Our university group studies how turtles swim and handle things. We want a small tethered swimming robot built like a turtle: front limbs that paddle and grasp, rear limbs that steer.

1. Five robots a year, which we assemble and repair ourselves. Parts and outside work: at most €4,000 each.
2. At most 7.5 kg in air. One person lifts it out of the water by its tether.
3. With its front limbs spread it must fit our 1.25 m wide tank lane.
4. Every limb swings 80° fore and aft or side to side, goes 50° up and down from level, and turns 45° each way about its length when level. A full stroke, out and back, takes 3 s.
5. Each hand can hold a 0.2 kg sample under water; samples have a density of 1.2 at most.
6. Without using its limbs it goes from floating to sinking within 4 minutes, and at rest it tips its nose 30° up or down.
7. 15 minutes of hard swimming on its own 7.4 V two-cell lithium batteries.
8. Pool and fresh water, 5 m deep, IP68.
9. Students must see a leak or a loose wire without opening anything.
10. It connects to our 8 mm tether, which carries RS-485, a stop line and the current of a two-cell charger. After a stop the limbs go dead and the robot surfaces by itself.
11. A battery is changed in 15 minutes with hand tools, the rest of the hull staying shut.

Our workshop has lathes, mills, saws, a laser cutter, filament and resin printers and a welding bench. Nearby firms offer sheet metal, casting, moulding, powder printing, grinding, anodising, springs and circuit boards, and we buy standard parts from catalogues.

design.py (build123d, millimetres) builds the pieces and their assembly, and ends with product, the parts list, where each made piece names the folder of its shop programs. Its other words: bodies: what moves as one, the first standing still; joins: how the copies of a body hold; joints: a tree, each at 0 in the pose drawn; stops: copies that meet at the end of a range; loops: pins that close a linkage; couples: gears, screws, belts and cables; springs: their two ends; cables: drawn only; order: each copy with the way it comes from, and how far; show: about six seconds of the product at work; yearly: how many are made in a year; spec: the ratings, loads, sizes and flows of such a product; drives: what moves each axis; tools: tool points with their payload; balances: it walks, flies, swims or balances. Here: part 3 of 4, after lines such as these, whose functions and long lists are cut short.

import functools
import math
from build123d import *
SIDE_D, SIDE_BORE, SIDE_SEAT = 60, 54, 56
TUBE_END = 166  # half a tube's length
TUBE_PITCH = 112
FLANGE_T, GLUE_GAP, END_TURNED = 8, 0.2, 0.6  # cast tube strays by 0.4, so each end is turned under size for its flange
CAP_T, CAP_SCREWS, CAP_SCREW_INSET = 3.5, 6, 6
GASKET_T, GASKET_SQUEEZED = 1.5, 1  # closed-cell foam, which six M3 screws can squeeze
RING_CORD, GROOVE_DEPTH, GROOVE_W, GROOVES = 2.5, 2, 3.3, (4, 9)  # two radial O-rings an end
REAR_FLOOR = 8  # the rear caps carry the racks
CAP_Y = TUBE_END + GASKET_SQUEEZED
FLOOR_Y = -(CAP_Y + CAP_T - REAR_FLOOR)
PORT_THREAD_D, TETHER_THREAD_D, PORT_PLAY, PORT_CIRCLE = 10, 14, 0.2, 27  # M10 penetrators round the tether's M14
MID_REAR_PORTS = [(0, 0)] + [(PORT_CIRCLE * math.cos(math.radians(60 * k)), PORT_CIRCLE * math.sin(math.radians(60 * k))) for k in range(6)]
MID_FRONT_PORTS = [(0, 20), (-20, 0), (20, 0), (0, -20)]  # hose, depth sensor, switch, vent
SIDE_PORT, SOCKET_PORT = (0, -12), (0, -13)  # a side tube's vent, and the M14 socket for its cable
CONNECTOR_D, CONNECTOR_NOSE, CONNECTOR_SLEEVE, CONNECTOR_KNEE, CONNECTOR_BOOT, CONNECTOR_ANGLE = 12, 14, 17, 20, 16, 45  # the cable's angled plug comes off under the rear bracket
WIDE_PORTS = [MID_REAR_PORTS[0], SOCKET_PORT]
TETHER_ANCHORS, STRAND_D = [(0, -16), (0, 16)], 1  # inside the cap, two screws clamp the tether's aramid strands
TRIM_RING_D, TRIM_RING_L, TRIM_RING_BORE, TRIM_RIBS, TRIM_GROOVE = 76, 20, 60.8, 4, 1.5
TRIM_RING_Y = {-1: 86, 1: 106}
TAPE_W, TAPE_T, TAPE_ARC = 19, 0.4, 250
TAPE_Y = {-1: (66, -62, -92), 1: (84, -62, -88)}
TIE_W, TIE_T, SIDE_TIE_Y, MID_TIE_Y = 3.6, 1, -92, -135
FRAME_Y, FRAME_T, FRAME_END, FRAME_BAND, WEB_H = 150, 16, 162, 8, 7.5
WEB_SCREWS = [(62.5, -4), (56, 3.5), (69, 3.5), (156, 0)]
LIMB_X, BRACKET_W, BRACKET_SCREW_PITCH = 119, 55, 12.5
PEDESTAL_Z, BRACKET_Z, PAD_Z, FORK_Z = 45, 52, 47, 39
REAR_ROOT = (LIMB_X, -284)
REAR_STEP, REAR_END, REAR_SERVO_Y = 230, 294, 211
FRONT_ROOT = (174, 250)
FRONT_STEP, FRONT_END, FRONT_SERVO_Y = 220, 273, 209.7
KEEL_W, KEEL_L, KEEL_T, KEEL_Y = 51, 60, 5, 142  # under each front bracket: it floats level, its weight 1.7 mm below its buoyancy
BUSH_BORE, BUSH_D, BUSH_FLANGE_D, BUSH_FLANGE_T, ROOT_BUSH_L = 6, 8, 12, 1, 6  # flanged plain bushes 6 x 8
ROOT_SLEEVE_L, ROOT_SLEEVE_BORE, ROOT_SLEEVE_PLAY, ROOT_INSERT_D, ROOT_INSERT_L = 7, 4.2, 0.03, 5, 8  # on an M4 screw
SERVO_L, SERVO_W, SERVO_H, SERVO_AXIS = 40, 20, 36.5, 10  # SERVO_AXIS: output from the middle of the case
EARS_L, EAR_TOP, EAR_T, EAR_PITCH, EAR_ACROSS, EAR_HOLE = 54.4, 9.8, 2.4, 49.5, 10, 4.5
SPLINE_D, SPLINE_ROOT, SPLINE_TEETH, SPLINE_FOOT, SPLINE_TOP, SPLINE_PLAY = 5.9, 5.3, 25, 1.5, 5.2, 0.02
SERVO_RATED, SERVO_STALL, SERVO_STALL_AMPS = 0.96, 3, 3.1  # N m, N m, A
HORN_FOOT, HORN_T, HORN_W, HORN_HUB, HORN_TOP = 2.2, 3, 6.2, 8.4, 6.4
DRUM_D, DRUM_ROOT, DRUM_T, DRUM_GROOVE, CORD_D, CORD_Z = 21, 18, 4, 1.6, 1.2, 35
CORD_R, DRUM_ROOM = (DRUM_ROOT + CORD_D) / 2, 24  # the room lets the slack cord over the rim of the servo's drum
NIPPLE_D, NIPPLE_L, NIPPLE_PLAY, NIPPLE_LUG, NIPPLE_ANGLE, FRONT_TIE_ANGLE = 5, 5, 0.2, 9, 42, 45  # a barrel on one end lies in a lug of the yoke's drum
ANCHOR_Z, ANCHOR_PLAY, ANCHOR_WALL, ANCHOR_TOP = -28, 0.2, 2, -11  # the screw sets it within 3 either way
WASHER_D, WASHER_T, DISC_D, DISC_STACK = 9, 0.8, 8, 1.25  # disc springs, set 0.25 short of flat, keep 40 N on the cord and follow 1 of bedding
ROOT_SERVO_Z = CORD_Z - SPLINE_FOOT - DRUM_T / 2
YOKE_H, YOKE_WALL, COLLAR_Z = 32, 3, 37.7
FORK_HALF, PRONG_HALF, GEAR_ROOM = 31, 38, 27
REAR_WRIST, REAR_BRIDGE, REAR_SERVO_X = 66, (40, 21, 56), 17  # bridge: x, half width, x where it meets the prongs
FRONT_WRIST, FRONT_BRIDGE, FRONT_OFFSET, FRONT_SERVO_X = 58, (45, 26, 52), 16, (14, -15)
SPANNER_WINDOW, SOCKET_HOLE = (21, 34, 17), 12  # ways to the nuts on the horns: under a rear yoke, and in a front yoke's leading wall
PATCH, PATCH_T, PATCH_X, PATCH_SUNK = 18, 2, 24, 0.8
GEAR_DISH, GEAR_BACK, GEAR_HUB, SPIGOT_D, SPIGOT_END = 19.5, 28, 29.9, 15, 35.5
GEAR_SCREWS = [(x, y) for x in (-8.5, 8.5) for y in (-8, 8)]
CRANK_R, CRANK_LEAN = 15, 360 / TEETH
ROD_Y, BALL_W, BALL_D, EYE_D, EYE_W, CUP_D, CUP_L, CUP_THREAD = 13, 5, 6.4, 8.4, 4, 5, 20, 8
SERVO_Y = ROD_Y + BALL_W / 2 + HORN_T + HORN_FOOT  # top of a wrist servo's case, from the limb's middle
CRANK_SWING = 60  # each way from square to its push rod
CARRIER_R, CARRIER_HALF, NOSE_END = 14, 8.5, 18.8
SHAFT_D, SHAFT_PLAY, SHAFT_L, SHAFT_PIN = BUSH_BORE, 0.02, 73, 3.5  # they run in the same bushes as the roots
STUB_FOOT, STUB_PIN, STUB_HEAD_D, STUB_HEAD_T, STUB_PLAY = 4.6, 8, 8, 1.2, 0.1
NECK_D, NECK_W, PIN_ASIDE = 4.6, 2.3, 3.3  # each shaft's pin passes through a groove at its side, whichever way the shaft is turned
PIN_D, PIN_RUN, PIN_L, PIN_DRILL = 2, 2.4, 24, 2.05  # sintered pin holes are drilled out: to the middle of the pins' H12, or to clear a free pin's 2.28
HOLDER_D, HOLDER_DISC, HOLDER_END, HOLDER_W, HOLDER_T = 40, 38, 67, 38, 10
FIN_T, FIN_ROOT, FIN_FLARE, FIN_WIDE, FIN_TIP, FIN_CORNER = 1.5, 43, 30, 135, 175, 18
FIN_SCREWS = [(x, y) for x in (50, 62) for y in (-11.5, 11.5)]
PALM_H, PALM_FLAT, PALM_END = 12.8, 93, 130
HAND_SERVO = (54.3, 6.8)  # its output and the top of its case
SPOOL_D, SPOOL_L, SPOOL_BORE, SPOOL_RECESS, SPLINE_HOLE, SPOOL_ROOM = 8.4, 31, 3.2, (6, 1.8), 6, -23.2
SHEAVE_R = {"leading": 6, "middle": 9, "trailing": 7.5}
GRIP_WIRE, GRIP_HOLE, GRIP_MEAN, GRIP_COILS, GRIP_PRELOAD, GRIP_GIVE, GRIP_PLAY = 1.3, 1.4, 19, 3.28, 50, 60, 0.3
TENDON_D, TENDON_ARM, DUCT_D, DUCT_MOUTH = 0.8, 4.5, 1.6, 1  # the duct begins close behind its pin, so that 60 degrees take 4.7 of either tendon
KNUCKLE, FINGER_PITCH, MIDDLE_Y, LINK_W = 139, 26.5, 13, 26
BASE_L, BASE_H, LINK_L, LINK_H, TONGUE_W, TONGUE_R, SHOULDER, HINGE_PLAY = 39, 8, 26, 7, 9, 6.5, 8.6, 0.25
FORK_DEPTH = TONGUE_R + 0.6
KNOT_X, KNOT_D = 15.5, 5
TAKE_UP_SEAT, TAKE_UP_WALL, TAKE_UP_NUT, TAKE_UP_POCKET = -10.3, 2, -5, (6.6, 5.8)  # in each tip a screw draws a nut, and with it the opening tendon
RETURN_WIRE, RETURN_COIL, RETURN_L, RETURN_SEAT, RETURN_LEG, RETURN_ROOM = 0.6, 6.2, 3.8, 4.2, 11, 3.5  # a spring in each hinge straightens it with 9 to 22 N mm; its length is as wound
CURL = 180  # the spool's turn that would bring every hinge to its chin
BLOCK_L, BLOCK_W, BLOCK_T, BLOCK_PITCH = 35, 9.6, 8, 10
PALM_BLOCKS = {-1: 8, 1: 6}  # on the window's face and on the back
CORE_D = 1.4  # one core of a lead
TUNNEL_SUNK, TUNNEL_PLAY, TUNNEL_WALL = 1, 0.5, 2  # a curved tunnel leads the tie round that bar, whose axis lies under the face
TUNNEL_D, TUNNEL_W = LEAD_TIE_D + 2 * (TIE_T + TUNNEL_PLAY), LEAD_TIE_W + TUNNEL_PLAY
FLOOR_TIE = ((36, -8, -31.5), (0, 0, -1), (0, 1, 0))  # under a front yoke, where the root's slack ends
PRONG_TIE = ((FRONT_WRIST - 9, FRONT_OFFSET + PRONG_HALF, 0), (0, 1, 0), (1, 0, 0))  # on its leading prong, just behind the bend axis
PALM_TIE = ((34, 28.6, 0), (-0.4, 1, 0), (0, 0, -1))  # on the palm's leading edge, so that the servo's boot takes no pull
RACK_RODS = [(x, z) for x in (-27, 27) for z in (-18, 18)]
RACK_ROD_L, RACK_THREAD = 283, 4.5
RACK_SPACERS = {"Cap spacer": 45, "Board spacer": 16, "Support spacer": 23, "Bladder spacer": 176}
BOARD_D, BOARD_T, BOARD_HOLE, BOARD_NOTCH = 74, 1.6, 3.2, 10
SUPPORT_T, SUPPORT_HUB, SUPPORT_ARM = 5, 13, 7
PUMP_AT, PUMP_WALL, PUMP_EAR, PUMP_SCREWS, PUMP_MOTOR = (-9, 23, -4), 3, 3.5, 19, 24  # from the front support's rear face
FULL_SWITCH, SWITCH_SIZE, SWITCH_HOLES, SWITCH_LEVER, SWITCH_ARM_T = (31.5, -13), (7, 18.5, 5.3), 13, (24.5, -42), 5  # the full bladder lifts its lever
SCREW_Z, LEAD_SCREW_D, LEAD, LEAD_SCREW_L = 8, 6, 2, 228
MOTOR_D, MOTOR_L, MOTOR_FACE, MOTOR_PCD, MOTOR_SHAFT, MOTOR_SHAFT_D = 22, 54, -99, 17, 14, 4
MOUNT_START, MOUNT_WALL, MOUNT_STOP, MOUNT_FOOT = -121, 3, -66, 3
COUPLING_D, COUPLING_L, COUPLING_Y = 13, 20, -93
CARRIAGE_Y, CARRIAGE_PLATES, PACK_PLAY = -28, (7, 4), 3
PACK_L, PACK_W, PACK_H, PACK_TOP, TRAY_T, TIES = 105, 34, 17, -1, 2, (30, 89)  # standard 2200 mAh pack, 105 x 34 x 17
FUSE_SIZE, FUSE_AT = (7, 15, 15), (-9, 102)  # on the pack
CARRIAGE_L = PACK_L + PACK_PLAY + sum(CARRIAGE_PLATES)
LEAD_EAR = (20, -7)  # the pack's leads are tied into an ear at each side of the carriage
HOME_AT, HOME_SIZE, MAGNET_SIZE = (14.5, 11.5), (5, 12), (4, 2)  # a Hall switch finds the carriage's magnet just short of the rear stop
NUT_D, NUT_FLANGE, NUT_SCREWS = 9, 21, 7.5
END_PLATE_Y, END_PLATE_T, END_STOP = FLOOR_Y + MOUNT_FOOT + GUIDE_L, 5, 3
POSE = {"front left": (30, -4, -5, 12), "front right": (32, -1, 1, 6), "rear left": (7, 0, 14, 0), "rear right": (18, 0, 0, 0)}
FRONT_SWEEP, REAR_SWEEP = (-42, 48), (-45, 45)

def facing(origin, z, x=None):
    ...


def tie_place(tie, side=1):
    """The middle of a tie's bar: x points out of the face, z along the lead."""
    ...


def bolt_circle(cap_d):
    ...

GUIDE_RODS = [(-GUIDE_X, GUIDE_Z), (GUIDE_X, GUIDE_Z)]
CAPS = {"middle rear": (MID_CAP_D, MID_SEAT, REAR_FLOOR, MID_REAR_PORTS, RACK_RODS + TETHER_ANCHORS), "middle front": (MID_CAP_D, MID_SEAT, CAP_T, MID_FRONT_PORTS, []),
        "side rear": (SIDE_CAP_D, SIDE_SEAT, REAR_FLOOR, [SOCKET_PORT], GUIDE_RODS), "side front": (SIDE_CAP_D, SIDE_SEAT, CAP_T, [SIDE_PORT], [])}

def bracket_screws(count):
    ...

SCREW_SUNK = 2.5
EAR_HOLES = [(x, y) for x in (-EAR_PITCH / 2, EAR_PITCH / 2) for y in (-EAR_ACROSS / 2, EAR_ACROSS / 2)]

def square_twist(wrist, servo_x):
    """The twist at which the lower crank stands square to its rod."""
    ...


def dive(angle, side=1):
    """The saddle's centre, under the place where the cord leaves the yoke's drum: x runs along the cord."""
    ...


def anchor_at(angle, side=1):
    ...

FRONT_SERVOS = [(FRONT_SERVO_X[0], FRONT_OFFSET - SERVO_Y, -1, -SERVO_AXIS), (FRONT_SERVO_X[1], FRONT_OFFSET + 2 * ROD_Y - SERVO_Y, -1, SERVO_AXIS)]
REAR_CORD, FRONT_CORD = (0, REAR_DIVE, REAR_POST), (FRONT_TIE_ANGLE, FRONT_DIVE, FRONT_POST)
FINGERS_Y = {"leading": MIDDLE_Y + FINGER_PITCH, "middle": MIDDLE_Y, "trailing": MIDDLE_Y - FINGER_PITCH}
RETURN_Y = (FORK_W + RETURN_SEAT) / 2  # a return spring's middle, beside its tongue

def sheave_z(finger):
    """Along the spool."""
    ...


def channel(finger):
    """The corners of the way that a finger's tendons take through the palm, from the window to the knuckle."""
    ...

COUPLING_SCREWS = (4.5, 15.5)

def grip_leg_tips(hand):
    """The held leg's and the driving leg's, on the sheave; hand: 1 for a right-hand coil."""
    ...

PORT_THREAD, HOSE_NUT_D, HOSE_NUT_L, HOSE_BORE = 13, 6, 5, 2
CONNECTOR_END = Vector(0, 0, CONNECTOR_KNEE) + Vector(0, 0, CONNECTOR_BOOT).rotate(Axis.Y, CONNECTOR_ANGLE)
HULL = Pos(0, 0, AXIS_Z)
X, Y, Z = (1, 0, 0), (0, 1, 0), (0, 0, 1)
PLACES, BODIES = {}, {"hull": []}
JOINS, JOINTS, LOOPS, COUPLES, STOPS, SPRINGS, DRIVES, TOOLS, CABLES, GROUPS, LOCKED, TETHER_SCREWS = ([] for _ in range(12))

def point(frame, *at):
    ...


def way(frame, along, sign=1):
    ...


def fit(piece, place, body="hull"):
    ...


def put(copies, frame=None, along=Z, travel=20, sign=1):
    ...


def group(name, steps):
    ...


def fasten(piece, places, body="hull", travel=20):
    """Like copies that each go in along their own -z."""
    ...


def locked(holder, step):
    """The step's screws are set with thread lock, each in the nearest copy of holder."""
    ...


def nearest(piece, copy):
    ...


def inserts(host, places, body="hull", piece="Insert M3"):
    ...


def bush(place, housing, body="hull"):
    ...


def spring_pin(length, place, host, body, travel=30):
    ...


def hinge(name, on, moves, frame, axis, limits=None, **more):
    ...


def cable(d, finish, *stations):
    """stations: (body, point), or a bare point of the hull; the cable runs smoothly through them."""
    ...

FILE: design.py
def pair(colour, *stations):
    """A supply core and its black return, side by side. A station's fourth entry is the way out of a face on which both lie."""
    cable(CORE_D, f"{colour} rubber", *stations)
    cable(CORE_D, "black rubber", *stations)
    for lead, s in zip(CABLES[-2:], (1, -1)):
        across = Vector(1, 1, 1)
        for station, given in zip(lead["through"], stations):
            for square in map(Vector, (station[2], *given[3:])):
                across = (across - square * across.dot(square)).normalized()
            station[1] = [round(v, 4) for v in Vector(station[1]) + across * (s * CORE_D / 2)]


def on(body, frame, at, along=None):
    return (body, point(frame, *at), *([way(frame, along)] if along else []))


# ---------------------------------------------------------------- pressure tubes
FITTINGS = {"middle rear": ["Tether penetrator", *["Cable penetrator"] * 6], "middle front": ["Hose bulkhead", "Depth sensor", "Main switch", "Vent plug"],
            "side rear": ["Side socket"], "side front": ["Vent plug"]}


def port_fittings(cap_at, floor, fittings):
    steps = []
    for piece, (x, y) in fittings:
        steps.append(fasten(piece, [cap_at * Pos(x, y, CAP_T)]))
        steps.append(fasten("Tether nut" if (x, y) in WIDE_PORTS else "Port nut", [cap_at * facing((x, y, CAP_T - floor), (0, 0, -1))], travel=25))
    return steps


def tether_anchors(cap_at):
    """Each of the tether's two strands is wound round a screw and clamped under its washer"""
    spots = [cap_at * facing((x, y, CAP_T - REAR_FLOOR - STRAND_D), (0, 0, -1)) for x, y in TETHER_ANCHORS]
    steps = [fasten("Washer M3", spots), fasten("Button screw M3x6", [at * Pos(0, 0, 0.5) for at in spots])]
    TETHER_SCREWS.extend(steps[1]["put"])
    return steps


def middle_rack():
    steps, y = [fasten("Rack rod", [HULL * facing((x, FLOOR_Y - RACK_THREAD + RACK_ROD_L, z), Y) for x, z in RACK_RODS], travel=8)], FLOOR_Y
    for (spacer, length), (piece, thickness) in zip(RACK_SPACERS.items(), [("Power board", BOARD_T), ("Control board", BOARD_T), ("Rear support", SUPPORT_T), ("Front support", SUPPORT_T)]):
        steps.append(fasten(spacer, [HULL * facing((x, y, z), Y) for x, z in RACK_RODS], travel=RACK_ROD_L))
        y += length
        at = {"Power board": facing((0, y + BOARD_T, 0), (0, -1, 0), X), "Control board": facing((0, y, 0), Y, (-1, 0, 0))}.get(piece, Pos(0, y, 0))
        copy = fit(piece, HULL * at)
        if piece == "Front support":
            front = HULL * at
            bag, neck, cap_copy = (fit(f"Bladder {name}", front) for name in ("bag", "neck", "cap"))
            ears = [front * Pos(FULL_SWITCH[0], FULL_SWITCH[1] + s * SWITCH_HOLES / 2, SWITCH_SIZE[2] / 2) for s in (-1, 1)]
            copy = group("ballast", [put(copy), put([bag, neck, cap_copy], HULL, Y, 20, -1), fasten("Screw M3x10", [front * facing((0, SUPPORT_T, 0), Y)], travel=50),
                                     put(fit("Full switch", front), HULL, Z, 30), fasten("Screw M3x16", ears, travel=30),
                                     fasten("Lock nut M3", [at * facing((0, 0, -SWITCH_SIZE[2] - SWITCH_ARM_T), (0, 0, -1), Y) for at in ears], travel=30)])
        steps.append(put(copy, HULL, Y, RACK_ROD_L))
        y += thickness
    pump = front * facing(PUMP_AT, (-1, 0, 0), (0, -1, 0)) * Pos(0, 0, PUMP_WALL)
    return steps + [fasten("Lock nut M3", [HULL * facing((x, y, z), Y) for x, z in RACK_RODS], travel=45), put(fit("Pump", pump), pump, Z, 60),
                    fasten("Screw M3x12", [pump * facing((0, s * PUMP_SCREWS, -PUMP_WALL), (0, 0, -1)) for s in (-1, 1)], travel=40),
                    fasten("Lock nut M3", [pump * Pos(0, s * PUMP_SCREWS, PUMP_EAR) for s in (-1, 1)])]

def trim_unit(side, at):
    slide, turning = f"{side} trim", f"{side} lead screw"
    mount, axis = fit("Motor mount", at), at * facing((0, 0, SCREW_Z), Y, Z)
    motor, shaft = fit("Trim motor", axis * Pos(0, 0, MOTOR_FACE)), fit("Trim motor shaft", axis * Pos(0, 0, MOTOR_FACE), turning)
    coupling = axis * Pos(0, 0, COUPLING_Y)
    screw = fit("Lead screw", coupling * Pos(0, 0, COUPLING_L / 2 + 0.1), turning)
    home = fit("Home sensor", at * facing((HOME_AT[0], MOUNT_STOP - 0.5, HOME_AT[1]), (0, -1, 0)))
    JOINS.append([home, mount, "glue"])
    drive = group(f"{side} trim drive", [
        put(mount), put(home, at, Y, 15), put([motor, shaft], at, Y, 90, -1),
        locked("Trim motor", fasten("Screw M2.5x6", [axis * Pos(s * MOTOR_PCD / 2, 0, MOTOR_FACE + MOUNT_WALL) for s in (-1, 1)])),
        put(fit("Coupling", coupling, turning), at, Y, 40), put(screw, at, Y, 20),
        locked("Coupling", fasten("Set screw M3x4", [coupling * facing((flat + 4, 0, z), X) for flat, z in zip((1.5, 2.5), COUPLING_SCREWS)], turning))])
    rods = fasten("Guide rod", [at * facing((x, FLOOR_Y + MOUNT_FOOT, z), Y) for x, z in GUIDE_RODS], travel=110)
    sled = at * Pos(0, CARRIAGE_Y, 0)
    carriage, nut = fit("Carriage", sled, slide), fit("Lead screw nut", sled * facing((0, 0, SCREW_Z), (0, -1, 0), X), slide)
    pack = fit("Battery pack", sled * Pos(0, CARRIAGE_PLATES[0] + (PACK_L + PACK_PLAY) / 2, PACK_TOP - PACK_H / 2), slide)
    fuse, magnet = fit("Pack fuse", sled * Pos(*FUSE_AT, PACK_TOP), slide), fit("Home magnet", sled * facing((HOME_AT[0], 0, HOME_AT[1]), Y), slide)
    JOINS.extend([[fuse, pack, "glue"], [magnet, carriage, "glue"]])  # the fuse by an adhesive pad
    loaded = group(f"{side} carriage", [
        put(carriage), put(magnet, at, Y, 10, -1), put(pack, at, Z, 40), put(fuse, at, Z, 20),
        {"put": [fit("Pack tie", sled * Pos(0, y, 0), slide) for y in TIES], "in_place": "tied"}, put(nut, at, Y, 15, -1),
        fasten("Tapping screw 2.9x9.5", [sled * facing((s * NUT_SCREWS, -3, SCREW_Z), (0, -1, 0)) for s in (-1, 1)], slide)])
    JOINS.extend([tie, carriage, "tie"] for tie in BODIES[slide] if tie.startswith("Pack tie"))
    plate, screw_bush = fit("End plate", at * Pos(0, END_PLATE_Y, 0)), fit("Lead screw bush", at * facing((0, END_PLATE_Y, SCREW_Z), (0, -1, 0)))
    JOINS.append([screw_bush, plate, "press"])
    end = group(f"{side} end plate", [put(plate), put(screw_bush, at, Y, 10, -1)])
    limits = [MOUNT_STOP - CARRIAGE_Y, round(END_PLATE_Y - END_STOP - CARRIAGE_Y - CARRIAGE_L, 2)]
    JOINTS.append({"name": slide, "type": "slide", "on": "hull", "moves": slide, "at": point(sled, 0, 0, SCREW_Z), "axis": list(Y), "range": limits})
    hinge(turning, "hull", turning, axis, Z)
    COUPLES.append({"follows": turning, "drive": slide, "ratio": -360 / LEAD, "between": [screw, nut], "unit": True})
    STOPS.extend({"joint": slide, "at": limit, "between": [carriage, stop]} for limit, stop in zip(limits, (mount, plate)))
    DRIVES.append({"joint": slide, "by": [motor, shaft], "rated": 60, "peak": 150, "speed": 7})
    return [put(drive, at, Y, 30), rods, put(loaded, at, Y, 200), put(end, at, Y, 20),
            fasten("Lock nut M3", [at * facing((x, END_PLATE_Y + END_PLATE_T, z), Y) for x, z in GUIDE_RODS], travel=8)]


def side_plug(side):
    """Where the plug of a side tube's cable lies; its boot points inboard."""
    return HULL * facing((side * TUBE_PITCH + SOCKET_PORT[0], -CAP_Y - CAP_T, SOCKET_PORT[1]), (0, -1, 0), (-side, 0, 0))


def pressure_tube(name, side):
    """For service a side tube's rack comes out aft, once its plug and its rear limb (four screws) are off; the pack then parts at its own plugs.
    The ballast unit comes out at the front, off its four nuts and two plugs. The middle rear cap draws 120 on its cables, which bares both boards."""
    size, at = "Side" if side else "Middle", HULL * Pos(side * TUBE_PITCH, 0, 0)
    shell = fit(f"{size} tube", at * facing((0, 0, 0), Y))
    steps = [put(shell)]
    if side:
        ring = at * facing((0, TRIM_RING_Y[side], 0), Y, (0, 0, -1))
        steps += [put(fit("Trim ring", ring), at, Y, 90), fasten("Set screw M4x8", [ring * facing((SIDE_D / 2 + 8, 0, TRIM_RING_L / 2), X)])]
    closing = []
    for end, s in (("rear", -1), ("front", 1)):
        d, seat_d, floor, ports, rods = CAPS[f"{size.lower()} {end}"]
        cap_at = at * facing((0, s * CAP_Y, 0), (0, s, 0), (-s, 0, 0))
        flange = fit(f"{size} flange", cap_at * Pos(0, 0, -GASKET_SQUEEZED - FLANGE_T))
        JOINS.append([flange, shell, "glue"])  # solvent cement
        liner = fit(f"{size} liner", at * facing((0, s * FRAME_Y, 0), Y))
        JOINS.append([liner, shell, "glue"])  # by its own adhesive
        steps += [put(flange, cap_at, Z, 15), {"put": [liner], "in_place": "wound"}]
        fittings = FITTINGS[f"{size.lower()} {end}"]
        built = [put(fit(f"{size} {end} cap", cap_at)), put(fit(f"{size} gasket", cap_at * Pos(0, 0, -(GASKET_SQUEEZED + GASKET_T) / 2)), cap_at, Z, 20, -1),
                 {"put": [fit(f"{size} O-ring", cap_at * Pos(0, 0, -g - GROOVE_W / 2)) for g in GROOVES], "in_place": "opened"},
                 *port_fittings(cap_at, floor, zip(fittings, ports))]
        if s < 0:
            built += trim_unit(name, at) if side else tether_anchors(cap_at) + middle_rack()
        closing += [put(group(f"{name} {end} cap", built), cap_at, Z, 30 if s > 0 else 2 * TUBE_END),
                    fasten("Screw M3x12", [cap_at * Pos(x, y, CAP_T) for x, y in bolt_circle(d)])]
    if side:
        closing.append(fasten("Side plug", [side_plug(side)]))
    return shell, group(f"{name} tube", steps + closing)


def clamp_tubes(tubes):
    """Each frame's two halves are screwed together face to face, against the tubes' flanges. However hard the screws are driven, the tubes feel only their liners."""
    halves = {}
    for up in (-1, 1):
        for s in (-1, 1):
            at = HULL * Pos(0, s * FRAME_Y, 0) * Rot(0, 0, 90 + 90 * s) * Rot(0, 90 - 90 * up, 0)
            half = fit("Frame half", at)
            spots = [at * Pos(side * LIMB_X + x, 0, PEDESTAL_Z) for side in (-1, 1) for x in bracket_screws(3 if s > 0 else 2)]
            halves[up, s] = at, group(half.lower(), [put(half), inserts(half, spots)])
    spots = [halves[1, s][0] * Pos(side * x, y, 0) for s in (-1, 1) for side in (-1, 1) for x, y in WEB_SCREWS]
    return [put(halves[-1, -1][1]), put(tubes[0][1], HULL, Z, 80), put(halves[-1, 1][1], HULL, Z, 80, -1), *(put(built, HULL, Z, 80) for _, built in tubes[1:]),
            *(put(halves[1, s][1], HULL, Z, 80) for s in (-1, 1)),
            fasten("Screw M3x20", [at * Pos(0, 0, WEB_H) for at in spots], travel=25), fasten("Lock nut M3", [at * facing((0, 0, -WEB_H), (0, 0, -1), Y) for at in spots])]


# ---------------------------------------------------------------- limbs
LEADS = {}


def servo(name, case_at, output_at, fixed, turning, steps, top=HORN_TOP, screw="Button screw M3x6", washer=False):
    """A servo with what its spline carries, as a group. top: where its screw or washer bears."""
    case, output = fit("Servo case", case_at, fixed), fit("Servo output", output_at, turning)
    steps = [*steps, put([case, output], case_at, Z, 15, -1), *([fasten("Washer M3", [output_at * Pos(0, 0, top)], turning)] if washer else []),
             locked("Servo output", fasten(screw, [output_at * Pos(0, 0, top + 0.5 * washer)], turning, 35))]
    LEADS[name] = fixed, case_at * Pos(SERVO_L / 2 - SERVO_AXIS + 3, 0, 4 - SERVO_H)
    return [case, output], group(f"{name} servo", steps)


def ear_screws(case_at, body, travel=50):
    """From behind the ears, into the seat in front of them."""
    return fasten("Tapping screw 3.5x9.5", [case_at * facing((x - SERVO_AXIS, y, -EAR_TOP - EAR_T), (0, 0, -1)) for x, y in EAR_HOLES], body, travel)


def servo_drive(joint, by, **more):
    DRIVES.append({"joint": joint, "by": by, "rated": SERVO_RATED, "peak": SERVO_STALL, "speed": 540, **more})


def push_rod(name, limb, frame, spec, wrist, crank, driven, screw_side):
    """A servo, its horn, and the rod that makes a parallelogram with the wrist's crank."""
    x, top, lies, z = spec
    horn, rod, y = f"{name} horn", f"{name} rod", top - lies * (SERVO_Y - ROD_Y)
    case_at, horn_at = (frame * facing((x, top, z), (0, -lies, 0), along) for along in ((0, 0, z), crank))
    stud_at, nut_at = horn_at * facing((CRANK_R, 0, HORN_FOOT), (0, 0, -1)), horn_at * Pos(CRANK_R, 0, HORN_FOOT + HORN_T + BALL_W)
    by, built = servo(name, case_at, horn_at, f"{limb} yoke", horn, [put(fit("Servo horn", horn_at, horn)), locked("Servo horn", fasten("Button screw M3x12", [stud_at], horn))])
    ends = [Vector(x, y, z) + crank * CRANK_R, Vector(wrist, y, 0) + crank * CRANK_R]
    run = ends[1] - ends[0]
    length = round(run.length - 2 * (CUP_L - CUP_THREAD))
    steps = [put(fit(f"Push rod {length}", frame * facing((ends[0] + ends[1]) / 2, run) * Pos(0, 0, length / 2), rod))]
    for end, s, body in zip(ends, (1, -1), (horn, driven)):
        at = frame * facing(end, Y, run * s)
        steps.append(put([fit("Ball link cup", at, rod), fit("Ball link ball", at, body)], at, X, 12, -1))
        JOINS.append([steps[-1]["put"][0], steps[0]["put"][0], "glue"])  # thread lock, once the rod's length is set
    hinge(horn, f"{limb} yoke", horn, frame * Pos(x, top, z), Y)
    hinge(rod, horn, rod, frame * Pos(ends[0]), Y)
    LOOPS.append({"between": [rod, driven], "at": point(frame, *ends[1]), "axis": way(frame, Y)})
    screw_at = frame * facing(ends[1], (0, screw_side, 0)) * Pos(0, 0, BALL_W / 2)
    nut = fasten("Lock nut M3", [nut_at], horn, 60)  # it clamps the ball on the horn's screw
    if "rear" in limb:
        moves = [(0, -lies * 4.5, 0), (sum(SPANNER_WINDOW[:2]) / 2 - ends[0].X, 0, 0), (0, 0, -50)]
        nut = {"put": nut["put"], "path": [[round(v * Vector(move).length, 3) for v in way(frame, move)] for move in moves]}
    at_crank = [put(group(rod, steps), screw_at, Z, 10), locked("Insert M3 long", fasten("Button screw M3x16", [screw_at], driven))]
    in_yoke = [put(built, case_at, Z, 80, -1), ear_screws(case_at, f"{limb} yoke"), nut]
    return by, screw_at * Pos(0, 0, -BALL_W), at_crank, in_yoke


def output_gear(at, body):
    axis = at * facing((0, 0, 0), X, Y)
    gear = fit("Output gear", axis, body)
    return gear, axis, [put(gear), bush(axis * facing((0, 0, GEAR_DISH + BUSH_FLANGE_T), (0, 0, -1)), gear, body), bush(axis * Pos(0, 0, SPIGOT_END), gear, body)]


def gear_screws(axis, length, body):
    return fasten(f"Screw M3x{length}", [axis * facing((x, y, GEAR_DISH + 3), (0, 0, -1)) for x, y in GEAR_SCREWS], body, 30)


def fin(limb, at, axis, body, gear_group):
    sheet = fit("Fin", at * Pos(0, 0, -FIN_T / 2), body)
    TOOLS.append({"on": sheet, "at": point(at, (FIN_ROOT + FIN_TIP) / 2, 0, 0), "payload_kg": 0.2})
    return [put(fit("Fin holder", at, body)), put(gear_group, at, X, 15, -1), gear_screws(axis, 20, body),
            fasten("Lock nut M3", [axis * Pos(x, y, HOLDER_DISC) for x, y in GEAR_SCREWS], body, 35), put(sheet, at, X, 30),
            fasten("Screw M3x16", [at * Pos(x, y, HOLDER_T / 2) for x, y in FIN_SCREWS], body),
            fasten("Lock nut M3", [at * facing((x, y, -HOLDER_T / 2), (0, 0, -1)) for x, y in FIN_SCREWS], body)]


FINGERS = {"middle": ["Base link", *["Finger link"] * 4, "Middle tip"], "leading": ["Base link", "{} second leading link", "{} third leading link", "Leading tip"],
           "trailing": ["Base link", *["Finger link"] * 3, "Trailing tip"]}


def grip_blocks(host, places, body):
    step = fasten("Grip block", places, body)
    JOINS.extend([copy, host, "glue"] for copy in step["put"])
    return step


def spool_drive(limb, at, body, side, wound):
    """The hand's servo with its spool, and on that a sprung sheave for each finger."""
    spool = f"{limb} curl"
    case_at = at * facing((*HAND_SERVO, 0), (0, -1, 0), (-1, 0, 0))
    knots_at = case_at * Rot(0, 0, side * (90 - wound) - 90)
    spool_at = knots_at * Rot(0, 0, side * GRIP_GIVE / 2)
    steps = [put(fit("Tendon spool", spool_at * Pos(0, 0, SPLINE_FOOT), spool))]
    hinge(spool, body, spool, at * Pos(*HAND_SERVO, 0), (0, side, 0), (-wound, CURL - wound))
    for finger in SHEAVE_R:
        name, place = f"{limb} {finger} sheave", knots_at * Pos(0, 0, SPLINE_FOOT + sheave_z(finger))
        wheel, spring = fit(f"{finger.title()} sheave", place, name), fit(f"{('Left', 'Right')[side > 0]} grip spring", place, spool)
        steps += [put(wheel, case_at, Z, 35), {"put": [spring], "in_place": "opened"}]
        hinge(name, spool, name, place, (0, 0, side), (0, GRIP_GIVE))
        SPRINGS.append({"copy": spring, **{end: [holder, point(place, *tip)] for end, holder, tip in zip(("from", "to"), (name, spool), grip_leg_tips(-side))}})
    by, built = servo(spool, case_at, spool_at, body, spool, steps, SPLINE_FOOT + SPOOL_L - SPOOL_RECESS[1], "Button screw M3x30")
    servo_drive(spool, by)
    return spool, [put(built, at, Y, 80), ear_screws(case_at, body)]


def take_up(frame, body):
    return [fasten("Lock nut M3", [frame * facing((KNOT_X, TAKE_UP_NUT, 0), Y, X)], body),
            fasten("Button screw M3x16", [frame * facing((KNOT_X, TAKE_UP_SEAT, 0), (0, -1, 0))], body)]


def hand(limb, at, axis, body, gear_group, side, wound):
    palm = fit("Palm", at, body)
    spool, drive = spool_drive(limb, at, body, side, wound)
    # This load is a mass that the water mostly bears: what the robot gathers has a density of 1.2 at most, and so weighs 35 g, a sixth of the lift.
    # The open frame rights itself with 0.11 N m. With the hand bent fully down and the packs aft, 35 g in one hand or 80 g in each tilt it 30 degrees; past that the controller lets go.
    TOOLS.append({"on": palm, "at": point(at, KNUCKLE, MIDDLE_Y, -side * 35), "payload_kg": 0.2})
    steps = [put(palm), inserts(palm, [axis * facing((x, y, GEAR_BACK), (0, 0, -1)) for x, y in GEAR_SCREWS], body), put(gear_group, at, X, 15, -1),
             locked("Insert M3", gear_screws(axis, 10, body)), *drive]
    for finger, links in FINGERS.items():
        ratio = SHEAVE_R[finger] / TENDON_ARM / len(links)
        y, out, angle = FINGERS_Y[finger], 1 if finger == "leading" else -1, side * ratio * wound
        frame, parent, previous, chain = at * Pos(KNUCKLE, y, 0), body, palm, []
        corners = [Vector(p) for p in channel(finger)]
        through = [corners[0], corners[1] - (6, 0), *(corners[1] + (corners[2] - corners[1]) * t for t in (0.2, 0.8)), corners[2] + (6, 0)]
        tendons = {s: [on(spool, at, (HAND_SERVO[0], corners[0].Y, s * SHEAVE_R[finger]), X), *(on(body, at, (p.X, p.Y, s * (TENDON_ARM + 1 - k / 4))) for k, p in enumerate(through)),
                       *(on(body, at, (x, y, s * TENDON_ARM), X) for x in (PALM_END - 4, KNUCKLE - DUCT_MOUTH))] for s in (-1, 1)}
        turned_over = False
        for k, piece in enumerate(links):
            link, length = f"{limb} {finger} finger {k + 1}", LINK_L if k else BASE_L
            halfway, frame = frame * Rot(0, angle / 2, 0), frame * Rot(0, angle, 0)
            fork_turned, turned_over = turned_over if k else side < 0, side < 0 and piece in ("Base link", "Finger link")
            copy = fit(piece.format("Right" if side > 0 else "Left"), frame * Rot(180 * turned_over, 0, 0), link)
            hinge(link, parent, link, frame, (0, side, 0), (-ratio * wound, ratio * (CURL - wound)))
            STOPS.extend({"joint": link, "at": limit, "between": [copy, previous]} for limit in JOINTS[-1]["range"])
            # A finger's like springs share its tendon's travel evenly among its hinges; one that meets something stops, and the others go on to their chins
            COUPLES.append({"follows": link, "drive": spool, "ratio": round(ratio, 4), "cable": True})
            spring_at = halfway * Pos(0, RETURN_Y if fork_turned else -RETURN_Y, 0) * Rot(180 * (side < 0), 0, 0)
            spring = fit("Return spring", spring_at, parent if k else link)
            SPRINGS.append({"copy": spring, **{end: [holder, point(spring_at, s * RETURN_LEG, s * (RETURN_L - RETURN_WIRE) / 2, RETURN_COIL / 2)]
                                               for end, holder, s in (("from", parent, -1), ("to", link, 1))}})
            narrow = finger == "leading" and k > 1
            pin_at = frame * facing((0, -2 * narrow, 0), (0, out, 0))
            if k:
                last = k == len(links) - 1
                chain += [put(spring, halfway, X, 20), put(group(link, [put(copy), *take_up(frame, link)]) if last else copy, frame, X, 20),
                          spring_pin(20 if narrow else PIN_L, pin_at, previous, parent)]
            else:
                chain += [put(copy), put(spring, halfway, X, 20, -1)]
                knuckle = spring_pin(PIN_L, pin_at, copy, link, 60)
            if finger == "middle" and not k:
                chain += [grip_blocks(copy, [frame * facing((BASE_L / 2, b * BLOCK_PITCH / 2, s * BASE_H), (0, 0, s), X) for b in (-1, 1)], link) for s in (-1, 1)]
            for s, stations in tendons.items():
                stations += [on(link, frame, (x, 0, s * TENDON_ARM), X) for x in (DUCT_MOUTH if k else FORK_DEPTH, KNOT_X if k == len(links) - 1 else length - FORK_DEPTH)]
            frame, parent, previous = frame * Pos(length, 0, 0), link, copy
        steps += [put(group(f"{limb} {finger} finger", chain), at, X, 25), knuckle]
        for stations in tendons.values():
            cable(TENDON_D, "dark grey cord", *stations)
    for s, count in PALM_BLOCKS.items():
        middle = MIDDLE_Y + (s > 0) * BLOCK_PITCH / 2
        steps.append(grip_blocks(palm, [at * facing((PALM_FLAT + BLOCK_L / 2, middle + (k - (count - 1) / 2) * BLOCK_PITCH, s * PALM_H), (0, 0, s), X) for k in range(count)], body))
    return steps


def cord_ends(frame, body, side, tie, leaves):
    """Two lists of steps. On the bench the cord's nipple goes into its lug; its other end is pushed down through the yoke, hooked into the anchor below, and drawn back.
    With the yoke in its bracket the slack loop goes over the servo's drum, and only then does the screw go in and tighten it."""
    anchor = frame * Pos(*anchor_at(leaves, side), 0)
    under = anchor * facing((0, 0, -YOKE_H), (0, 0, -1))
    on_bench = [fasten("Cord nipple", [frame * Rot(0, 0, side * (tie + NIPPLE_ANGLE)) * Pos(CORD_R, 0, CORD_Z)], body),
                {"put": [fit("Cord end", frame * dive(leaves, side), body)], "in_place": "threaded"}, put(fit("Cord anchor", anchor * Pos(0, 0, ANCHOR_Z), body), under, Z, 30)]
    stack = (("Washer M4", 0), ("Disc springs", WASHER_T), ("Tension screw", WASHER_T + DISC_STACK))
    return on_bench, [fasten(piece, [under * Pos(0, 0, z)], body, 30) for piece, z in stack]


FRAMES, TIED = {}, {}


def lead_tie(limb, place, host, body):
    """It pinches the hand servo's lead flat on its bar."""
    tie = fit("Servo lead tie", place, body)
    JOINS.append([tie, host, "tie"])
    TIED.setdefault(limb, []).append([(*on(body, place, (TUNNEL_SUNK + CORE_D / 2, 0, s * TUNNEL_W / 2), Z), way(place, X)) for s in (-1, 1)])
    return {"put": [tie], "in_place": "tied"}


def limb(name, side, front):
    """side: -1 left, 1 right. The side gear lies forward on a front limb and outboard on a rear one."""
    sweep, bend, twist, curl = POSE[name]
    root, wrist, offset = (FRONT_ROOT, FRONT_WRIST, FRONT_OFFSET) if front else (REAR_ROOT, REAR_WRIST, 0)
    yoke_body, carrier_body, gear_body, drum_body, end_body = (f"{name} {part}" for part in ("yoke", "carrier", "side gear", "drum", "hand" if front else "fin"))
    pivot = HULL * Pos(side * root[0], root[1], 0)
    frame = pivot * Rot(0, 0, 90 - side * (90 + sweep) if front else side * sweep - 90)
    centre = frame * Pos(wrist, side * offset, 0)
    bent = centre * Rot(0, bend, 0)
    twisted = bent * Rot(twist, 0, 0)
    FRAMES[name] = frame, bent, twisted
    hand_name = ("Left", "Right")[side > 0]
    yoke_copy = fit(f"{hand_name} front yoke" if front else "Rear yoke", frame, yoke_body)
    carrier = fit("Carrier", bent, carrier_body)
    servos = [(x, side * top, side * lies, z) for x, top, lies, z in FRONT_SERVOS] if front else [(REAR_SERVO_X, s * side * SERVO_Y, s * side, s * SERVO_AXIS) for s in (-1, 1)]

    # wrist: the upper rod bends the carrier, the lower one turns the side gear
    upper, lower = math.radians(bend - CRANK_LEAN), math.radians(bend - side * twist + CRANK_LEAN)
    upper, lower = Vector(math.sin(upper), 0, math.cos(upper)), Vector(-math.sin(lower), 0, -math.cos(lower))
    side_gear = fit("Side gear", centre * facing((0, 0, 0), (0, side, 0), lower), gear_body)
    bend_by, bend_insert, bend_crank, bend_servo = push_rod(f"{name} bend", name, frame, servos[0], wrist, upper, carrier_body, -side)
    twist_by, twist_insert, twist_crank, twist_servo = push_rod(f"{name} twist", name, frame, servos[1], wrist, lower, gear_body, -side)
    across = centre * facing((0, 0, 0), (0, side, 0), Z)
    carrier_group = group(carrier_body, [put(carrier), inserts(carrier, [bend_insert], carrier_body, "Insert M3 long"), *(
        bush(bent * facing((0, s * (CARRIER_HALF - BUSH_FLANGE_T), 0), (0, s, 0)), carrier, carrier_body) for s in (-1, 1)), *bend_crank])
    gear_group = group(gear_body, [put(side_gear), inserts(side_gear, [twist_insert], gear_body, "Insert M3 long"), bush(across * Pos(0, 0, GEAR_HUB), side_gear, gear_body), *twist_crank])
    cord_steps, tension = cord_ends(frame, yoke_body, *((side, *FRONT_CORD[:2]) if front else (1, *REAR_CORD[:2])))
    steps = [put(yoke_copy), *(inserts(yoke_copy, [frame * facing((0, 0, s * COLLAR_Z), (0, 0, s))], yoke_body, "Insert M4") for s in (-1, 1)),
             put(gear_group, frame, X, 130), put(carrier_group, frame, X, 110), put(fit("Wrist spacer", across * facing((0, 0, -CARRIER_HALF), (0, 0, -1)), yoke_body), frame, X, 40),
             put(fit("Cross shaft", across * Pos(0, 0, PRONG_HALF - SHAFT_L), yoke_body), across, Z, SHAFT_L + 5),
             spring_pin(PIN_L, centre * Pos(-PIN_ASIDE, side * (PRONG_HALF - SHAFT_PIN), 0), yoke_copy, yoke_body, 45), *bend_servo, *twist_servo, *cord_steps]

    # hand or fin, on its shaft in the carrier
    end_at = twisted * Rot(180 * (front and side < 0), 0, 0)
    gear, axis, gear_steps = output_gear(end_at, end_body)
    stub = bent * facing((0, 0, 0), X, Z)
    output = group(f"{name} output gear", [*gear_steps, put(fit("Twist shaft", stub, carrier_body), stub, Z, 35)])
    built = hand(name, end_at, axis, end_body, output, side, curl) if front else fin(name, end_at, axis, end_body, output)
    steps += [put(group(end_body, built), bent, X, 40), spring_pin(16, bent * Pos(STUB_PIN, PIN_ASIDE, 0), carrier, carrier_body)]
    if front:
        steps += [lead_tie(name, frame * tie_place(tie, side), yoke_copy, yoke_body) for tie in (FLOOR_TIE, PRONG_TIE)]
        steps.append(lead_tie(name, end_at * tie_place(PALM_TIE), nearest("Palm", gear), end_body))
    if name != "front right":
        plate = fit("Trim plate", frame * Pos(PATCH_X, 0, YOKE_H - PATCH_SUNK), yoke_body)
        JOINS.append([plate, yoke_copy, "glue"])
        steps.append(put(plate, frame, Z, 10))

    # root: a servo in the bracket turns the yoke by a cord
    bracket_at = HULL * Pos(side * LIMB_X, 0, 0)
    bracket = fit(f"{hand_name} front bracket" if front else "Rear bracket", bracket_at)
    out, y = side if front else 1, FRONT_SERVO_Y if front else -REAR_SERVO_Y
    case_at = bracket_at * facing((out * SERVO_AXIS, y, ROOT_SERVO_Z), Z, (out, 0, 0))
    run = pivot.position - case_at.position
    heading = Rot(0, 0, math.degrees(math.atan2(run.Y, run.X)))
    (lo, hi), turns = FRONT_SWEEP if front else REAR_SWEEP, -side if front else side
    drum_at = Pos(case_at.position) * heading * Rot(0, 0, 180 + turns * (sweep - (lo + hi) / 2))
    drum = fit("Root drum", drum_at * Pos(0, 0, SPLINE_FOOT), drum_body)
    root_by, root_servo = servo(f"{name} root", case_at, drum_at, "hull", drum_body, [put(drum)], SPLINE_FOOT + DRUM_T, washer=True)
    cord = fit("Front cord" if front else "Rear cord", Pos(case_at.position) * heading * Pos(0, 0, CORD_Z - ROOT_SERVO_Z))
    bushes = [bush(pivot * facing((0, 0, s * FORK_Z), (0, 0, -s)), bracket) for s in (-1, 1)]
    collars = [pivot * facing((0, 0, s * COLLAR_Z), (0, 0, s)) for s in (-1, 1)]
    mounted = group(f"{name} limb", [
        put(bracket), *bushes,
        {"put": [root_servo], "path": [[0, 0, -18], [0, 22, 0], [0, 60, 0]] if front else [[0, 0, -18], [0, 120, 0]]}, ear_screws(case_at, "hull", 80),
        put(group(yoke_body, steps), frame, X, 100),
        *(fasten("Root sleeve", [collar], yoke_body) for collar in collars),
        *(locked("Insert M4", fasten("Button screw M4x12", [collar * Pos(0, 0, ROOT_SLEEVE_L)], yoke_body)) for collar in collars), {"put": [cord], "in_place": "wound"}, *tension])

    hinge(f"{name} root", "hull", yoke_body, pivot, (0, 0, turns), (lo - sweep, hi - sweep))
    hinge(drum_body, "hull", drum_body, Pos(case_at.position), (0, 0, turns))
    COUPLES.append({"follows": drum_body, "drive": f"{name} root", "between": [drum, yoke_copy], "belt": cord})
    servo_drive(f"{name} root", root_by)
    square = square_twist(wrist, servos[1][0])
    hinge(f"{name} bend", yoke_body, carrier_body, centre, Y, (-CRANK_SWING - bend, CRANK_SWING - bend), after={f"{name} twist": side * square - twist})
    hinge(f"{name} twist", carrier_body, gear_body, bent, (0, -side, 0), [side * (square + bend) + s * CRANK_SWING - twist for s in (-1, 1)])
    hinge(f"{name} twist output", carrier_body, end_body, bent, X)
    COUPLES.append({"follows": f"{name} twist output", "drive": f"{name} twist", "ratio": 1, "between": [gear, side_gear]})
    servo_drive(f"{name} bend", bend_by)
    servo_drive(f"{name} twist", twist_by, **{"with": f"{name} bend"})
    end = 1 if front else -1

    def screws(piece, z):
        return locked("Insert M3", fasten(piece, [bracket_at * facing((x, end * FRAME_Y, z), (0, 0, z)) for x in bracket_screws(3 if front else 2)]))

    below = -BRACKET_Z - KEEL_T
    under = [put(fit("Keel plate", bracket_at * Pos(0, 0, below)), HULL, Z, 10, -1), screws("Button screw M3x16", below)] if front else [screws("Screw M3x10", SCREW_SUNK - BRACKET_Z)]
    return [put(mounted, HULL, Y, 60, end), screws("Screw M3x10", BRACKET_Z - SCREW_SUNK), *under]


TUBES = [pressure_tube(name, side) for name, side in (("middle", 0), ("left", -1), ("right", 1))]
ORDER = clamp_tubes(TUBES)
for limb_name in POSE:
    ORDER += limb(limb_name, 1 if "right" in limb_name else -1, "front" in limb_name)
for (side_shell, _), tube_side in zip(TUBES[1:], (-1, 1)):
    tapes = [fit("Tape", HULL * facing((tube_side * TUBE_PITCH, tape_y, 0), Y, (0, 0, -1)) * Rot(0, 0, -TAPE_ARC / 2)) for tape_y in TAPE_Y[tube_side]]
    JOINS.extend([tape, side_shell, "glue"] for tape in tapes)
    ORDER.append({"put": tapes, "in_place": "wound"})
for tie_piece, tie_shell, tie_x, tie_y in (("Side tube tie", TUBES[2][0], TUBE_PITCH, SIDE_TIE_Y), ("Middle tube tie", TUBES[0][0], 0, MID_TIE_Y)):
    JOINS.append([fit(tie_piece, HULL * facing((tie_x, tie_y, 0), Y, (-2, 0, 1))), tie_shell, "tie"])
    ORDER.append({"put": JOINS[-1][:1], "in_place": "tied"})
JOINS.extend([screw, nearest(holder, screw), "glue"] for screw, holder in LOCKED)

# ---------------------------------------------------------------- cables and hoses
JACKET_D, TETHER_D, SPLICE_D, BAND_D, BAND_L, PACK_LEAD_D, BULLET_D, HOSE_D = 6, 8, 9, 9.6, 5, 3, 5, 4
PORT_TIP, PORT_END = -(CAP_Y + CAP_T + 15), -(CAP_Y + CAP_T - PORT_THREAD)
POWER_Y = FLOOR_Y + RACK_SPACERS["Cap spacer"]
CONTROL_Y = POWER_Y + RACK_SPACERS["Board spacer"] + 2 * BOARD_T
SUPPORT_Y = FLOOR_Y + sum(RACK_SPACERS.values()) + 2 * BOARD_T + SUPPORT_T
PLUG_Y, PLUG_H, PLUG_CIRCLE, STACK_Z, JACKET_END = 4, 17.6, 22, 9.5, PORT_END + 2
TETHER, HOSE, WHITE_PLUG, POTTING = "#d9d83c rubber", "#1f6fd8 silicone hose", "white plastic", "#8c1f24 rubber"
CONTROL_PLUGS = {"pump": (13, -24), "depth sensor": (0, -27), "switch": (-13, -24), "full switch": (31, -5)}  # x and z on the control board

PORT_OF = dict(zip(("tether", "right tube", "rear right", "rear left", "left tube", "front left", "front right"), MID_REAR_PORTS))
PLUG_OF = {name: (x * PLUG_CIRCLE / PORT_CIRCLE, z * PLUG_CIRCLE / PORT_CIRCLE) for name, (x, z) in PORT_OF.items()}
AFT, FORWARD, DOWN = (0, -1, 0), Y, (0, 0, -1)
TRUNK_JOINT = [(-76, -77, -27), (-88, -55, -26)]  # a sleeved joint in the left front cable
TRUNKS = {  # from the middle tube's penetrators; the front two are taped to the side tubes; the last two points of a limb's cable are its potted splice
    "left tube": [(-37, -207, -5), (-61, -217, -11), (-88, -211, -13)],
    "right tube": [(28, -212, -3), (38, -240, -8), (60, -245, -12), (80, -226, -14)],
    "rear left": [(-16, -208, 18), (-35, -234, 0), (-64, -238, -20), (-92, -217, -28), (-120, -213, -28), (-152, -215, -28), (-177, -216, -26), (-193, -209, -25),
                  (-200, -193, -24), (-193, -176, -24), (-175, -169, -24), (-158, -172, -24)],
    "rear right": [(14, -212, 19), (21, -240, 6), (33, -256, -8), (52, -258, -17), (69, -241, -24), (88, -217, -28), (120, -212, -28), (148, -216, -28), (180, -229, -24), (216, -246, -20),
                   (247, -274, -18), (257, -308, -18), (245, -333, -18), (228, -345, -18)],
    "front left": [(-15, -207, -26), (-27, -230, -35), (-50, -233, -46), (-64, -208, -52), (-64, -165, -52), (-62, -125, -38), (-70, -88, -27), *TRUNK_JOINT, (-102, -30, -33),
                   (-120, 0, -36), (-146, 45, -30), (-170, 93, -25), (-186, 118, -25)],
    "front right": [(15.5, -207, -27), (32, -228, -39), (60, -234, -52), (88, -222, -55.5), (118, -209, -55.5), (148, -196, -55.5), (178, -180, -42), (202, -162, -26), (203, -130, -22), (168, -95, -22),
                    (142, -56, -17), (141, -28, -18), (144, 10, -20), (150, 72, -24), (158, 118, -25), (168, 144, -25)],
}
# A hand's servo is bought with a lead of 500 mm, which is cut to length at the splice
YOKE_RUN = [(36, 14, -32.5), (36, 36, -32.5), (36, 49.5, -27), (37, 55, -14), (40, 55, -3.5)]  # it lies on the yoke from the floor's tie to the prong's
WRIST_LOOP = [(11, 52, 6), (23, 57, 21), (32, 48, 31)]  # service loop between the prong's tie and the palm's, 100 long; it bows away from the gears, toward the hand's back
PALM_ENTRY = (34, 32, 17)  # where that loop comes in to the palm
BOOT_TURN = [(31.5, 31, -11.5), (30, 36.5, -13.5), (30.5, 41.5, -10.5), (33.5, 42.5, -5)]  # on from the palm's tie into the servo's boot


def heading(at, along):
    return on("hull", HULL, at, along)


def servo_lead(limb_name, joint, *stations):
    body, boot = LEADS[f"{limb_name} {joint}"]
    neck, end = (Vector(p) for p in TRUNKS[limb_name][-2:])
    pair("white", heading(tuple(end), tuple(end - neck)), *stations, on(body, boot, (0, 0, 0), (-1, 0, 0)))


def limb_leads(name, side):
    """A rear splice hangs on a free loop of its cable, and follows the limb."""
    def yoke_at(x, y, z):
        return on(f"{name} yoke", FRAMES[name][0], (x, side * y, z))

    def carrier_at(x, y, z):
        return on(f"{name} carrier", FRAMES[name][1], (x, side * y, side * z))

    def hand_at(x, y, z):
        return on(f"{name} hand", FRAMES[name][2], (x, side * y, side * z))

    if "front" in name:
        first = side * (197 if side < 0 else 178), 140 if side < 0 else 163
        servo_lead(name, "root", (first[0] - side * 6, first[1] + 4, -18), (side * 168, 186, -8), (side * 158, 205, -2))
        servo_lead(name, "bend", (first[0] + side * 8, first[1] + 3, -30), (side * 196, 180, -50), yoke_at(14, -48, -46), yoke_at(14, -38, -35))
        servo_lead(name, "twist", (*first, -16), (side * 176, 184, 6), yoke_at(6, -49, 22), yoke_at(-8, -36, 25.5), yoke_at(-14, -25, 26), yoke_at(-15, -15, 26.5))
        loop = [(first[0] + side * (10 + 2.5 * k), first[1] + 6 + 13 * math.sin(k * math.pi / 3), -41 + 13 * math.cos(k * math.pi / 3)) for k in range(7)]  # slack for the sweep
        floor_tie, prong_tie, palm_tie = TIED[name]
        to_yoke = [(72, -48, -42), (65, -28, -40), (44, -22, -35)] if side < 0 else [(52, -36, -37)]
        servo_lead(name, "curl", *loop, *(yoke_at(*at) for at in to_yoke), *floor_tie, *(yoke_at(*at) for at in YOKE_RUN), *prong_tie,
                   *(carrier_at(*at) for at in WRIST_LOOP), hand_at(*PALM_ENTRY), *palm_tie, *(hand_at(*at) for at in BOOT_TURN))
    elif side < 0:
        servo_lead(name, "root", (-140, -183, -27), (-112, -195, -26), (-84, -193, -20), (-74, -202, -7), (-83, -210, -2))
        servo_lead(name, "bend", (-140, -186, -32), (-112, -196, -34), (-86, -205, -35), (-74, -236, -38), (-62, -268, -38), yoke_at(12, -54, -38))
        servo_lead(name, "twist", (-150, -179, -21), (-150, -200, -15), (-149, -230, -6), (-145, -256, 16), yoke_at(-8, 37, 32), yoke_at(10, 50, 34))
    else:
        servo_lead(name, "root", (208, -346, -22), (208, -318, -34), (186, -262, -24), (166, -222, -6), (154, -212, -1))
        servo_lead(name, "bend", (204, -352, -28), yoke_at(36, 36, -44), yoke_at(28, -10, -46), yoke_at(20, -45, -40))
        servo_lead(name, "twist", (209, -346, -8), yoke_at(44, 58, 18), yoke_at(28, 53, 36))


def pack_lead(name, side, way_round, finish):
    """Over the lead screw, back along the pack, through the carriage's ear, and in slack coils to the socket: 220 free, where the front stop needs 162.
    The red one leaves through the fuse, and each parts at a bullet plug ahead of its ear."""
    slide, at, front = f"{name} trim", HULL * Pos(side * TUBE_PITCH, 0, 0), CARRIAGE_Y + PACK_L - 4 + 5 * way_round
    start = [(FUSE_AT[0] + FUSE_SIZE[0] / 2, front - 2, 12), (0, front - 2.5, 13.5)] if way_round > 0 else [(-8, front - 3, PACK_TOP), (-6, front - 4, 12), (3, front - 7, 19.5)]
    carried = [*start, (16, front - 15, 15), (22, front - 29, 3), (21.5, front - 45, -5), (21.5, front - 63, -6), *((LEAD_EAR[0], CARRIAGE_Y + y, LEAD_EAR[1]) for y in (12, 0)), (16.5, CARRIAGE_Y - 13, -9)]
    coils = [(r * math.cos(k * math.pi / 4), CARRIAGE_Y - 26 - 3.1 * k, -12 - 0.44 * r - r * way_round * math.sin(k * math.pi / 4)) for k in range(30) for r in [min(8, 1.1 * (31 - k))]]
    cable(PACK_LEAD_D, finish, *(on(slide, at, (way_round * x, y, z)) for x, y, z in carried), *(on("hull", at, (way_round * x, y, z)) for x, y, z in coils),
          on("hull", at, (way_round * PACK_LEAD_D, PORT_END, SOCKET_PORT[1]), AFT))
    cable(BULLET_D, "black plastic", *CABLES[-1]["through"][len(start) + 2:][:2])


def band(finish, station, way_round):
    """A short band on a sleeve, from one of its ends."""
    body, at, along = station
    cable(BAND_D, finish, (body, at), (body, [round(v, 4) for v in Vector(at) + Vector(along) * way_round * BAND_L]))


for trunk, (port_x, port_z) in PORT_OF.items():
    plug_x, plug_z = PLUG_OF[trunk]
    start = [*(heading((plug_x, POWER_Y - y, plug_z), AFT) for y in (PLUG_Y, PLUG_H - 2)), *(heading((port_x, y, port_z), AFT) for y in (PORT_END, PORT_TIP))]
    if trunk == "tether":
        cable(TETHER_D, TETHER, *start, (-1, -210, -4), (-8, -246, -21), (-28, -291, -40), (-55, -342, -46), (-77, -387, -47), (-87, -422, -47), (-92, -480, -47))  # under the limbs' sweep
        for _, anchor_z in TETHER_ANCHORS:
            cable(STRAND_D, "#d8c25a cord", *((x, y, k * anchor_z) for x, y, k in ((0, JACKET_END, 0.25), (0, JACKET_END + 1.5, 0.45), (0.7, PORT_END + 1, 0.64), (2, FLOOR_Y + 0.5, 0.85), (2, FLOOR_Y + 0.5, 1))))
    elif "tube" in trunk:
        cable(JACKET_D, "black rubber", *start, *TRUNKS[trunk], on("hull", side_plug(math.copysign(1, port_x)), tuple(CONNECTOR_END), tuple(Vector(0, 0, CONNECTOR_KNEE) - CONNECTOR_END)))
    else:
        cable(JACKET_D, "black rubber", *start, *TRUNKS[trunk])
        cable(SPLICE_D, POTTING, *CABLES[-1]["through"][-2:])
        band("black rubber", CABLES[-1]["through"][-1], -1)
        limb_leads(trunk, 1 if "right" in trunk else -1)
cable(SPLICE_D, "black rubber", *TRUNK_JOINT)
band(POTTING, CABLES[-1]["through"][0], 1)
for tube_name, tube_side in (("left", -1), ("right", 1)):
    pack_lead(tube_name, tube_side, 1, "#c8322c rubber")
    pack_lead(tube_name, tube_side, -1, "black rubber")
    motor_x = tube_side * TUBE_PITCH
    pair("red", (motor_x, PORT_END + 16, SCREW_Z - MOTOR_D / 2), (motor_x, PORT_END + 9, SOCKET_PORT[1] + 5), heading((motor_x, PORT_END, SOCKET_PORT[1] + 4), AFT))
    pair("white", heading((motor_x + HOME_AT[0], MOUNT_STOP - 0.5 - HOME_SIZE[1], HOME_AT[1]), AFT), (motor_x + 16.5, -105, 13), (motor_x + 16, -128, 12.5), (motor_x + 12.6, -139, 8),
         (motor_x + 11, -145, -1), (motor_x + 5, -151, -8), heading((motor_x + 3, PORT_END, SOCKET_PORT[1] + 3.5), AFT))
for stack_z in (-STACK_Z, STACK_Z):  # stacking pins between the boards, 16 long
    cable(2, "brass", (0, POWER_Y + BOARD_T, stack_z), (0, CONTROL_Y - BOARD_T, stack_z))
PUMP_X, PUMP_Y, PUMP_Z = PUMP_AT[0] - PUMP_WALL, SUPPORT_Y + PUMP_AT[1], PUMP_AT[2]


def fold(s):
    """Slack under the bladder, by which the front cap comes off far enough to part the lead's in-line plug"""
    return [(s * x, SUPPORT_Y + y, z) for x, y, z in [(2, -60, -35), (2, -34, -35), (7, -28, -33), (12, -34, -29), (12, -48, -29), (11, -60, -31), (16.5, -68, -28),
                                                      (22, -60, -25), (21, -40, -26), (12, -8, -29)]]


LEADS_FORWARD = {  # each lead's way to its in-line plug ahead of the front support, and on from the plug's two ends
    "pump": ([(8, CONTROL_Y + 40, -31), (4, SUPPORT_Y - 60, -30), (3, SUPPORT_Y - 10, -28)],
             [(3, PUMP_Y - 17, -27), (4, PUMP_Y - 6, -26), (12, PUMP_Y, -23), heading((PUMP_X + 29, PUMP_Y, PUMP_Z - PUMP_MOTOR / 2), Z)]),
    "depth sensor": ([(0, CONTROL_Y + 40, -31), *fold(1)], [(13, PUMP_Y - 12, -29), (17, PUMP_Y, -27), (25, PUMP_Y + 10, -12), heading((20, -PORT_END, 0), FORWARD)]),
    "switch": ([(-8, CONTROL_Y + 40, -31), *fold(-1)],
               [(-8, PUMP_Y - 12, -31), (-8, PUMP_Y, -31), (-10, PUMP_Y + 10, -25), (-17, PUMP_Y + 20, -13), heading((-20, -PORT_END, 0), FORWARD)]),
    "full switch": ([(33, CONTROL_Y + 40, 0), (33, SUPPORT_Y - 50, 9), (32, SUPPORT_Y - 10, 10)],
                    [(31, SUPPORT_Y + 7, 10), (31, SUPPORT_Y + 18, 10), (31, SUPPORT_Y + 23, 5), (31, SUPPORT_Y + 18, 0),
                     heading((FULL_SWITCH[0], SUPPORT_Y + FULL_SWITCH[1] + SWITCH_SIZE[1] / 2, 0), AFT)])}
for lead_name, (to_plug, ending) in LEADS_FORWARD.items():
    plug_x, plug_z = CONTROL_PLUGS[lead_name]
    pair("red", heading((plug_x, CONTROL_Y + PLUG_Y, plug_z), FORWARD), *to_plug, *ending)
    cable(6, WHITE_PLUG, *ending[:2])
cable(HOSE_D, HOSE, heading((0, SUPPORT_Y - 3, 15), Z), (-3, SUPPORT_Y - 0.5, 24), (-10.5, SUPPORT_Y + 6, 28), (-18, SUPPORT_Y + 12.5, 23),
      heading((PUMP_X - 9, PUMP_Y - 8, PUMP_Z + 17), DOWN))
HOSE_TURN = [(r * math.sin(k * math.pi / 4), PUMP_Y + 10 + 0.8 * k, r * math.cos(k * math.pi / 4)) for k, r in enumerate((31, 31, 31, 31, 31, 31, 31, 26))]  # slack for the cap
cable(HOSE_D, HOSE, heading((PUMP_X - 9, PUMP_Y + 8, PUMP_Z + 17), Z), (-15, PUMP_Y + 9, 25.5), *HOSE_TURN, (-6.5, PUMP_Y + 19.5, 21.5), heading((0, -PORT_END, MID_FRONT_PORTS[0][1]), FORWARD))
cable(6, HOSE, heading((0, -PORT_TIP, MID_FRONT_PORTS[0][1]), FORWARD), (-8, 203, 19), (-27, 221, 17), (-53, 234, 15), (-93, 238, 15))

# ---------------------------------------------------------------- pieces
WHITE, STEEL = "#eef2ee plastic", "stainless steel 316"
